We run 300 mm wafer polishing (CMP) machines and replace the retaining ring under each polishing head as it wears.
We need a new ring that fits our present heads and load cups.

1. Volume is 2,000 a year. This is a mid-priced wear part, so cost per polishing hour matters.
2. It keeps a 300 x 0.775 mm wafer under the head, in a pocket 0.3 to 1.5 mm larger than the wafer, without chipping its edge. The pad carries the wafer.
3. It presses the pad flat over a band at least 20 mm wide around the wafer. Mounted, the wear face stays flat and parallel within 0.03 mm from 20 to 70 °C.
4. Loads: 550 N from the pad, with 220 N of drag, and 700 N sideways from the wafer.
5. The head turns anticlockwise seen from above, at 80 to 120 rpm. Slurry, 150 to 300 ml/min, must reach the wafer. Liquid that climbs inside the ring must escape sideways, and rinse water must get in.
6. Head: 18 M5 screws, grade A4-80, at 5 Nm, evenly spaced on a 330 mm circle and reaching 6 to 9 mm into the ring. Three 4 mm pins, 5 mm long, stand at 120° on a 351 mm circle, each in line with a screw. Centring within 0.1 mm. The membrane needs 305 mm clear at the head's steel face.
7. The new wear face lies 17 mm below the head's face. The load cup centres the ring on a cone 52° to the wear face, 355 mm across at its wide end, and stops it there, 10 mm below the head's face.
8. At most 365 mm across and 0.75 kg, as it is held overhead while the screws are started.
9. At least 100 polishing hours.
10. It withstands silica slurry, peroxide, potassium hydroxide and deionised water, pH 2 to 11. No metal may face wafer or pad.
11. A machining shop for plastics and metals makes it, with stock cutters and no moulding presses.

# The design

**What the ring has to survive**

Heights count from the mounting face. In service that face is up and the wear face is down.

1. **Loads.** Wafer and pad together drag the ring sideways with 700 + 220 = 920 N, or 51 N a screw. Each M5 screw at 5 Nm pulls with about 5 / (0.2 x 0.005) = 5,000 N. The screw preload is therefore the largest force on the ring, and it must last through heat and months of use.

2. **Heat.** Plastic grows about 41 ppm/K more than a steel head. Over 50 K, a free ring's radius at the screws would outgrow the head by 165 x 41e-6 x 50 = 0.34 mm. The joint has to resist this, and the centring has to allow it.

**A solid plastic ring with steel only at the screws**

3. **Body: solid, unfilled PEEK.** It withstands the chemicals, is far softer than the wafer's edge and sheds no filler. A steel core would hold its shape better when warm. But even one 20 mm wide and 4 mm thick on the 330 mm circle weighs 0.65 kg and brings the ring to about 1.05 kg, over the limit. It would also add a bond line in the slurry.

4. **Screw threads: 18 inserts of 316 stainless steel.** M5 threads cut straight into PEEK would see at least 5,000 / (π x 5 x 9) = 35 MPa of steady shear, and would creep loose. Each insert is 9 mm long, so it takes the longest screw. It has M10 x 1 outside and a collar that bears on the head, steel on steel, so the preload bypasses the PEEK.

5. **Collars never sunk.** The screw would jack a sunk insert out of the plastic. The collar is 2 ±0.015 mm high and its seat 1.96 ±0.025 mm deep, so it stands 0 to 0.08 mm proud. It measures 12.08 mm in a 12 mm seat, and this press fit keeps the insert from turning with the screw.

6. **Centring: three radial slots.** They are 4.1 mm wide, 5.1 mm long and 6 mm deep. Side play of 0.1 mm on three pins lets the centre move by 0.1 / 1.5 = 0.07 mm. Round holes would bind on the pins if the ring grew freely. The slots give 0.55 mm each way, against 0.36 mm of growth at the pin circle.

**A section that wears without changing its job**

7. **Pocket.** The bore is 301 mm, 1 mm over the wafer. Its upright wall is 4 mm high. With the 3 mm grooves worn away, 1 mm would remain, still more than the wafer's 0.775 mm. Above the wall the bore flares at 10° to 305.6 mm for the membrane.

8. **Wear face.** It is 348 mm outside, a band 23.5 mm wide. If the cup's cone ran right down to the pad, the band would widen by 0.78 mm for each millimetre worn. An upright wall 2.5 mm high keeps the width constant for that much wear.

9. **Flange.** The cone ends at 355 mm on a ledge 10 mm up, which lands on the cup. Wear doesn't move this stop. The flange is 361 mm across, which gives a 3 mm ledge with a 0.5 mm edge radius and leaves 2.45 mm of plastic outside the pin slots.

**Getting slurry in and spent liquid out**

10. **Grooves: 18, straight, 3.2 mm wide and 3 mm deep.** They slant 44° to the radius at the bore, and the outer end leads, so they scoop slurry inward. Radial grooves wouldn't scoop. At 60° the land's pointed corner at the bore would be 30°; here it is 46°. If nine grooves share 300 ml/min, the flow is 5,000 / (9 x 3.2 x 3) = 58 mm/s.

11. **Land edges.** Pointed corners have 0.8 mm radii and blunt ones 3 mm. Edges are broken only 0.1 mm, so the wafer can't slip beneath.

12. **Drains: 18 pairs of slots through the wall.** The throat at the bore is 14.5 x 3 mm and the mouth outside is 17.5 x 4.5 mm. In service the slot's floor drops 1.35 mm at the step, the way the liquid leaves. A round hole of the throat's area would be 7.3 mm across and leave only 1.35 mm above and below in the 10 mm flange. The slots leave at least 2.5 mm. One wide slot in place of a pair would lose the 7 mm rib between the mouths, which supports the ledge.

13. **Fitting it all in.** Inserts sit in the webs between pairs, with over 3.5 mm of plastic to the drains. The grooves pass over the inserts, so the seats stop at 12 mm and leave a 2 mm floor. Inserts in line with a pin slot keep 1.95 mm from it, below the chamfers.

**Making it**

- *Body blank:* extruded, annealed PEEK tube, cut into rings. The section is thick enough to risk voids in moulding, and the shop has no presses.
- *Body:* rough turned, slotted, stress relieved, then finish turned. Slotting comes first so that the relief also settles what it releases.
- *Drain slots:* milled from outside. The two slots of a pair are parallel, so one index position serves both.
- *Mounting face:* seats and pin slots are cut in one set-up, zeroed on the bore.
- *Inserts:* turned, threaded and parted from bar, collar faced to height, then tumbled and passivated.
- *Wear face:* grooved, skimmed and lapped last, with the inserts in and the ring bolted to a ground plate. Collars may differ by 0.08 mm, so a face finished loose could miss 0.03 mm once bolted up. Lapping is done with ring and plate at 45 °C, midway between 20 and 70 °C, and to 0.005 mm: a face lapped at 20 °C could be 0.045 mm wavy at 70 °C.
- *Bought:* PEEK tube and 316 bar. Screws and pins belong to the head.

**Assembly**

1. Gauge the seat depths.
2. Drive each insert at 4 Nm until its collar seats. The press fit alone may take up to 3.7 Nm, an estimate to be tested.
3. Check that every collar is flush to 0.08 mm proud.
4. Bolt to the plate at 5 Nm and cut the wear face, then warm ring and plate to 45 °C and lap it.
5. Gauge the wear face at 45 °C, let ring and plate cool, inspect, unbolt, wash in deionised water and double bag.
6. On the machine, locate on the pins and tighten crosswise to 5 Nm.

**Check against the brief**

- *Volume and cost:* not costed, and capacity isn't shown. Machine time for 2,000 rings and 36,000 inserts a year, and the cost per polishing hour from quotes and tested life, must be worked out before release.
- *Pocket clearance:* met at 20 °C, 1 mm where 0.3 to 1.5 mm is allowed. At 70 °C the bore is about 301.2 mm while the joint holds. If every insert slipped it could reach 301.8 mm, over the limit. To be tested. If they do slip, the bore must shrink to about 300.6 mm, which would reach 301.4 mm.
- *Wafer edge:* chipping to be tested.
- *Pad band:* met, 23.3 mm inside the broken edges against 20 mm.
- *Flatness:* to be tested. From 20 to 70 °C the PEEK grows in height between the inserts, and I estimate 0.03 to 0.045 mm of waviness. This is the price of leaving out a steel core. Lapping at 45 °C splits it between the two ends: if the waviness grows evenly with heat, up to 0.045 / 2 + 0.005 = 0.028 mm is left at 20 and 70 °C, so close to the limit that both ends must be measured. That the shop can hold 0.005 mm on warm PEEK must be proved too.
- *Pad load:* met. On the collar seats it is 550 / (18 x 25 mm²) = 1.2 MPa, where PEEK yields at roughly 100 MPa cold and somewhat less warm.
- *Side loads:* met cold, 920 N against 18 x 5,000 x 0.2 = 18 kN of friction. To be tested at 70 °C, where the PEEK pushes each insert outward with an estimated 770 to 940 N, against 1,000 N of friction. Drag adds 51 N, up to 991 N in all, which leaves almost no margin, so the friction of collar on head must be measured before release. Should some slip, the pins keep the centre.
- *Insert threads when warm:* growth in height pulls on them with an estimated 2.2 kN at the worst tolerances. They hold about π x 10 x 4.8 x 0.5 x 55 = 4.1 kN cold and less warm. To be tested.
- *Slurry feed, draining and rinsing:* paths provided; flow to be tested.
- *Head:* met except for centring, which is to be tested. Screws and pins fit, and the membrane has 305.6 mm. Play on the pins lets the centre move 0.07 mm, so centring is met only if machining puts the slots' centre within 0.03 mm of the bore's.
- *Height and load cup:* met, with wear face and ledge at 17 and 10 mm, plus up to 0.08 mm of collar. The cone is 355 mm at its wide end and rises 4.5 mm over 3.5 mm, which is 52°.
- *Size and mass:* met, 361 mm of 365 mm and 0.59 kg of 0.75 kg (394 cm³ x 1.3 g/cm³, plus 18 inserts of about 4.4 g).
- *Life:* to be tested. Using 2.5 mm in 100 hours allows 25 µm of wear an hour.
- *Chemicals and metal:* met for the faces toward wafer and pad, which are all PEEK. Liquid may creep into the gap under the head, 0.08 mm at most, and reach the passivated collars. Their resistance to crevice corrosion from pH 2 to 11 is still to be proved by soaking.
- *Maker:* met except for lapping warm PEEK to 0.005 mm, which the shop has yet to prove. All is machined from stock. The deepest cut, the drain throat, takes a 3 mm long-neck cutter with about 29 mm of reach, which is a stock size.

design.py (build123d, millimetres) builds the pieces and their assembly, and ends with product, the parts list, where each made piece names the folder of its shop programs. Its other words: bodies: what moves as one, the first standing still; joins: how the copies of a body hold; order: each copy with the way it comes from, and how far; stands: false if it is held, hung or bolted down; mounted: what a wall, door or bench holds; part_of: the larger machine; carries: the load of its use; yearly: how many are made in a year; spec: the ratings, loads, sizes and flows of such a product; tolerances: datums, sizes and fits that matter, by piece.

FILE: design.py
"""Retaining ring for a 300 mm CMP polishing head, lying on its mounting face with the wear face up."""
from math import radians, tan

from build123d import *


# Ring section
WAFER_D, WAFER_T = 300, 0.775  # SEMI M1 wafer
BORE_D = WAFER_D + 1  # wafer pocket 300, open right through: the pad carries the wafer
BORE_H = 4  # upright wall that stops the wafer
BORE_FLARE = 10  # degrees: room for the head's membrane
HEIGHT = 17
WEAR_D = 348
WEAR_H = 2.5  # upright wall between wear face and taper
FLATNESS = 0.005  # of the wear face as bolted down, and its parallelism to the plate it is bolted to, lapped and gauged at 45 °C
TAPER_D = 355  # foot of the taper that centres the ring in the load cup
FLANGE_D = 361
FLANGE_H = 10  # its ledge lands on the load cup
FLANGE_EDGE_R = 0.5
FLARE_D = BORE_D + 2 * (HEIGHT - BORE_H) * tan(radians(BORE_FLARE))

# Each sector has one groove, one pair of drain slots and one insert
SECTORS = 18
SECTOR_ANGLE = 360 / SECTORS

# Slurry grooves
GROOVE_W = 3.2
GROOVE_DEPTH = 3
GROOVE_SLANT = 44  # degrees to the radius at the bore
GROOVE_START = 4  # degrees from an insert to the groove's inner end
RUN_OUT_W = 6.6  # the floor widens round the corners and runs out on the taper
TIP_R, HEEL_R = 0.8, 3  # on the two pointed and the two blunt corners of each land
EDGE_BREAK = 0.1  # round each land; far under half the wafer's thickness, so that the wafer can't slip beneath
GROOVE_FLOOR = HEIGHT - GROOVE_DEPTH
GROOVE_L = 2 * (WEAR_D - BORE_D)  # open at both ends

# Drain slots: a narrow throat at the bore opens into a wider mouth in the flange
SLOT_SPACING = 24.5  # between the two parallel slots of a pair
SLOT_START = SECTOR_ANGLE / 2
MOUTH_L, MOUTH_H, MOUTH_Z = 17.5, 4.5, 4.8
THROAT_L, THROAT_H, THROAT_Z = 14.5, 3, 4.2
MOUTH_DEPTH = 12  # the step lies outside the inserts and falls the way the liquid drains
THROAT_DEPTH = (FLANGE_D - BORE_D) / 2 + 1  # right through the wall
SLOT_STAGES = (MOUTH_L, MOUTH_H, MOUTH_Z, MOUTH_DEPTH), (THROAT_L, THROAT_H, THROAT_Z, THROAT_DEPTH)

# Thread insert: screwed in cold until its collar seats, never below the mounting face
THREAD_D, THREAD_PITCH = 5, 0.8  # ISO M5 for the head's screws
SCREW_NM = 5  # A4-80 screws clamp the collars to the head, steel on steel
INSERT_D, INSERT_PITCH, INSERT_L = 10, 1, 9  # ISO M10 x 1 outside
COLLAR_SEAT_D, COLLAR_H = 12, 2
COLLAR_TOL, COLLAR_SEAT_TOL = 0.015, 0.025  # plus or minus, on the collar's height and its seat's depth
COLLAR_PROUD = COLLAR_TOL + COLLAR_SEAT_TOL  # a screw would jack a sunk insert out of the PEEK
COLLAR_SEAT_DEPTH = COLLAR_H - COLLAR_PROUD
COLLAR_D = COLLAR_SEAT_D + 0.08  # tight in its seat: locks the thread and takes side load
RELIEF_D, RELIEF_W = 8.6, 1.5
INSERT_CHAMFER = 0.3
TIP_CHAMFER = (INSERT_D - RELIEF_D) / 2

# Mounting face
BOLT_CIRCLE_D = 330  # the head's screws
SEAT_CORE_D = INSERT_D - INSERT_PITCH
SEAT_THREAD_DEPTH = INSERT_L + 1.5 * INSERT_PITCH
SEAT_DEPTH = SEAT_THREAD_DEPTH + 1.5 * INSERT_PITCH
PINS, PIN_CIRCLE_D = 3, 351  # radial slots on the head's pins centre the ring, cold or warm
PIN_SLOT_W, PIN_DEPTH = 4.1, 6  # for ISO 2338 pins of 4 mm
PIN_TRAVEL = 1  # radial: PEEK grows more than the steel head
HOLE_CHAMFER = 0.3


def land_outline():
    """One land of the wear face: what two grooves leave between them."""
    with BuildSketch() as wear_face:
        Circle(WEAR_D / 2)
        Circle(BORE_D / 2, mode=Mode.SUBTRACT)
        with PolarLocations(BORE_D / 2, SECTORS, GROOVE_START):
            Rectangle(GROOVE_L, GROOVE_W, rotation=-GROOVE_SLANT, mode=Mode.SUBTRACT)
    with BuildSketch() as land:
        add(wear_face.faces().sort_by(Axis.Y)[-1])
        middle = land.face().center()
        fillet(land.vertices().sort_by_distance(middle)[:2], HEEL_R)
        fillet(land.vertices().sort_by_distance(middle)[-2:], TIP_R)
    return land.face()


def make_ring_body():
    with BuildPart() as land:
        extrude(land_outline(), GROOVE_DEPTH)
        chamfer(land.edges().group_by(Axis.Z)[-1], EDGE_BREAK)

    with BuildPart() as body:
        # Turned wall, without the lands
        with BuildSketch(Plane.XZ) as section:
            Polygon(
                (FLARE_D / 2, 0),
                (FLANGE_D / 2, 0),
                (FLANGE_D / 2, FLANGE_H),
                (TAPER_D / 2, FLANGE_H),
                (WEAR_D / 2, HEIGHT - WEAR_H),
                (WEAR_D / 2, GROOVE_FLOOR),
                (BORE_D / 2, GROOVE_FLOOR),
                (BORE_D / 2, HEIGHT - BORE_H),
                align=None,
            )
            fillet(section.vertices().group_by(Axis.X)[-1], FLANGE_EDGE_R)
        revolve(axis=Axis.Z)

        # Run-outs of the slurry grooves, and the lands between them
        with BuildSketch(Plane.XY.offset(GROOVE_FLOOR)):
            with PolarLocations(BORE_D / 2, SECTORS, GROOVE_START):
                Rectangle(GROOVE_L, RUN_OUT_W, rotation=-GROOVE_SLANT)
        extrude(amount=GROOVE_DEPTH, mode=Mode.SUBTRACT)
        with Locations((0, 0, GROOVE_FLOOR)), PolarLocations(0, SECTORS):
            add(land.part)

        # Drain slots
        pairs = [Plane(place * Plane.YZ.location) for place in PolarLocations(FLANGE_D / 2, SECTORS, SLOT_START)]
        for length, height, z, depth in SLOT_STAGES:
            with BuildSketch(*pairs):
                with Locations((0, z)), GridLocations(SLOT_SPACING, 0, 2, 1):
                    SlotOverall(length, height)
            extrude(amount=-depth, mode=Mode.SUBTRACT)

        # Counterbored, tapped insert seats and the pin slots
        for diameter, depth in (COLLAR_SEAT_D, COLLAR_SEAT_DEPTH), (INSERT_D, SEAT_THREAD_DEPTH), (SEAT_CORE_D, SEAT_DEPTH):
            with BuildSketch():
                with PolarLocations(BOLT_CIRCLE_D / 2, SECTORS):
                    Circle(diameter / 2)
            extrude(amount=depth, mode=Mode.SUBTRACT)
        with BuildSketch():
            with PolarLocations(PIN_CIRCLE_D / 2, PINS):
                SlotCenterToCenter(PIN_TRAVEL, PIN_SLOT_W)
        extrude(amount=PIN_DEPTH, mode=Mode.SUBTRACT)
        mounting_face = body.faces().sort_by(Axis.Z)[0]
        chamfer(mounting_face.edges().filter_by(lambda edge: edge.length < BORE_D), HOLE_CHAMFER)
    return body.part


def make_thread_insert():
    with BuildPart() as insert:
        with BuildSketch(Plane.XZ) as section:
            Polygon(
                (THREAD_D / 2, 0),
                (COLLAR_D / 2, 0),
                (COLLAR_D / 2, COLLAR_H),
                (RELIEF_D / 2, COLLAR_H),
                (RELIEF_D / 2, COLLAR_H + RELIEF_W),
                (INSERT_D / 2, COLLAR_H + RELIEF_W),
                (INSERT_D / 2, INSERT_L - TIP_CHAMFER),
                (RELIEF_D / 2, INSERT_L),
                (THREAD_D / 2, INSERT_L),
                align=None,
            )
            bore, *_, collar = section.vertices().group_by(Axis.X)
            chamfer(bore + collar, INSERT_CHAMFER)
        revolve(axis=Axis.Z)
    return insert.part


if __name__ == "__main__":
    ring_body, thread_insert = make_ring_body(), make_thread_insert()
    seats = PolarLocations(BOLT_CIRCLE_D / 2, SECTORS)
    assembly = Compound(children=[
        Location((0, 0, COLLAR_PROUD)) * ring_body,  # Ring body-1
        *[seat * thread_insert for seat in seats],  # Thread insert
    ])

INSERTS = [f"Thread insert-{k + 1}" for k in range(SECTORS)]
product = {
    "name": "CMP retaining ring for 300 mm wafers",
    "yearly": 2000,
    "part_of": "CMP polishing head",
    "pieces": {
        "Ring body": {
            "folder": "ring_body", "material": "PEEK", "finish": "#ebe7dc plastic",
            "threads": [
                {"male": False, "d": INSERT_D, "pitch": INSERT_PITCH, "from": [x, y, COLLAR_SEAT_DEPTH], "to": [x, y, SEAT_THREAD_DEPTH]}
                for x, y, _ in (seat.position for seat in PolarLocations(BOLT_CIRCLE_D / 2, SECTORS))
            ],
        },
        "Thread insert": {
            "folder": "thread_insert", "material": "stainless steel 316", "finish": "stainless steel",
            "threads": [
                {"male": False, "d": THREAD_D, "pitch": THREAD_PITCH, "from": [0, 0, 0], "to": [0, 0, INSERT_L]},
                {"male": True, "d": INSERT_D, "pitch": INSERT_PITCH, "from": [0, 0, COLLAR_H + RELIEF_W], "to": [0, 0, INSERT_L]},
            ],
        },
    },
    "tolerances": {
        "Ring body": {
            "datums": [[0, BOLT_CIRCLE_D / 2, 0]],
            "features": [{"at": [BOLT_CIRCLE_D / 2, (INSERT_D + COLLAR_SEAT_D) / 4, COLLAR_SEAT_DEPTH], "place": COLLAR_SEAT_TOL}],
        },
        "Thread insert": {
            "datums": [[0, RELIEF_D / 2, 0]],
            "features": [{"at": [0, INSERT_D / 2, COLLAR_H], "place": COLLAR_TOL}],
        },
    },
    "bodies": {"ring": ["Ring body-1", *INSERTS]},
    # Each insert's thread draws its collar into a press fit; the wear face is finished with the inserts in and bolted down
    "joins": [[insert, "Ring body-1", "press"] for insert in INSERTS],
    "order": [{"put": ["Ring body-1"]}, {"put": INSERTS, "from": [0, 0, -1], "travel": 2 * INSERT_L}],
    "stands": False,  # in use it is bolted under the head, wear face down
    "mounted": INSERTS,  # their collars bear on the head, so the screws' preload doesn't pass through the PEEK
    "carries": [{"on": ["Ring body-1"], "newtons": 550}],  # 25 kPa from the pad on the lands
    "spec": {
        "size": [FLANGE_D, FLANGE_D, HEIGHT],
        "grams": 590,
        "wafer": WAFER_D,
        "rpm": 120,
        "range_c": [20, 70],
        "wetted": ["Ring body-1"],
        "meets": ["silica slurry", "H2O2", "KOH", "DI water"],
        "loads": [
            {"on": "Ring body-1", "newtons": 700, "way": [1, 0, 0], "at": [BORE_D / 2, 0, HEIGHT - WAFER_T / 2]},  # wafer's drag
            {"on": "Ring body-1", "newtons": 220, "way": [1, 0, 0], "at": [0, BOLT_CIRCLE_D / 2, HEIGHT]},  # pad's drag on the lands
        ],
        "flows": [
            {"of": "water", "bar": 0, "bore": 2.5,  # rinse through a drain slot
             "in": [SLOT_SPACING / 2, FLARE_D / 2, THROAT_Z], "out": [SLOT_SPACING / 2, TAPER_D / 2, MOUTH_Z]},
        ],
        "mates": [
            ["Ring body-1", "wafer pocket 300", [0, 0, HEIGHT - WAFER_T], [0, 0, 1]],
            ["Ring body-1", f"PCD {BOLT_CIRCLE_D}"],
            ["Thread insert-1", f"M{THREAD_D}"],
        ],
    },
}
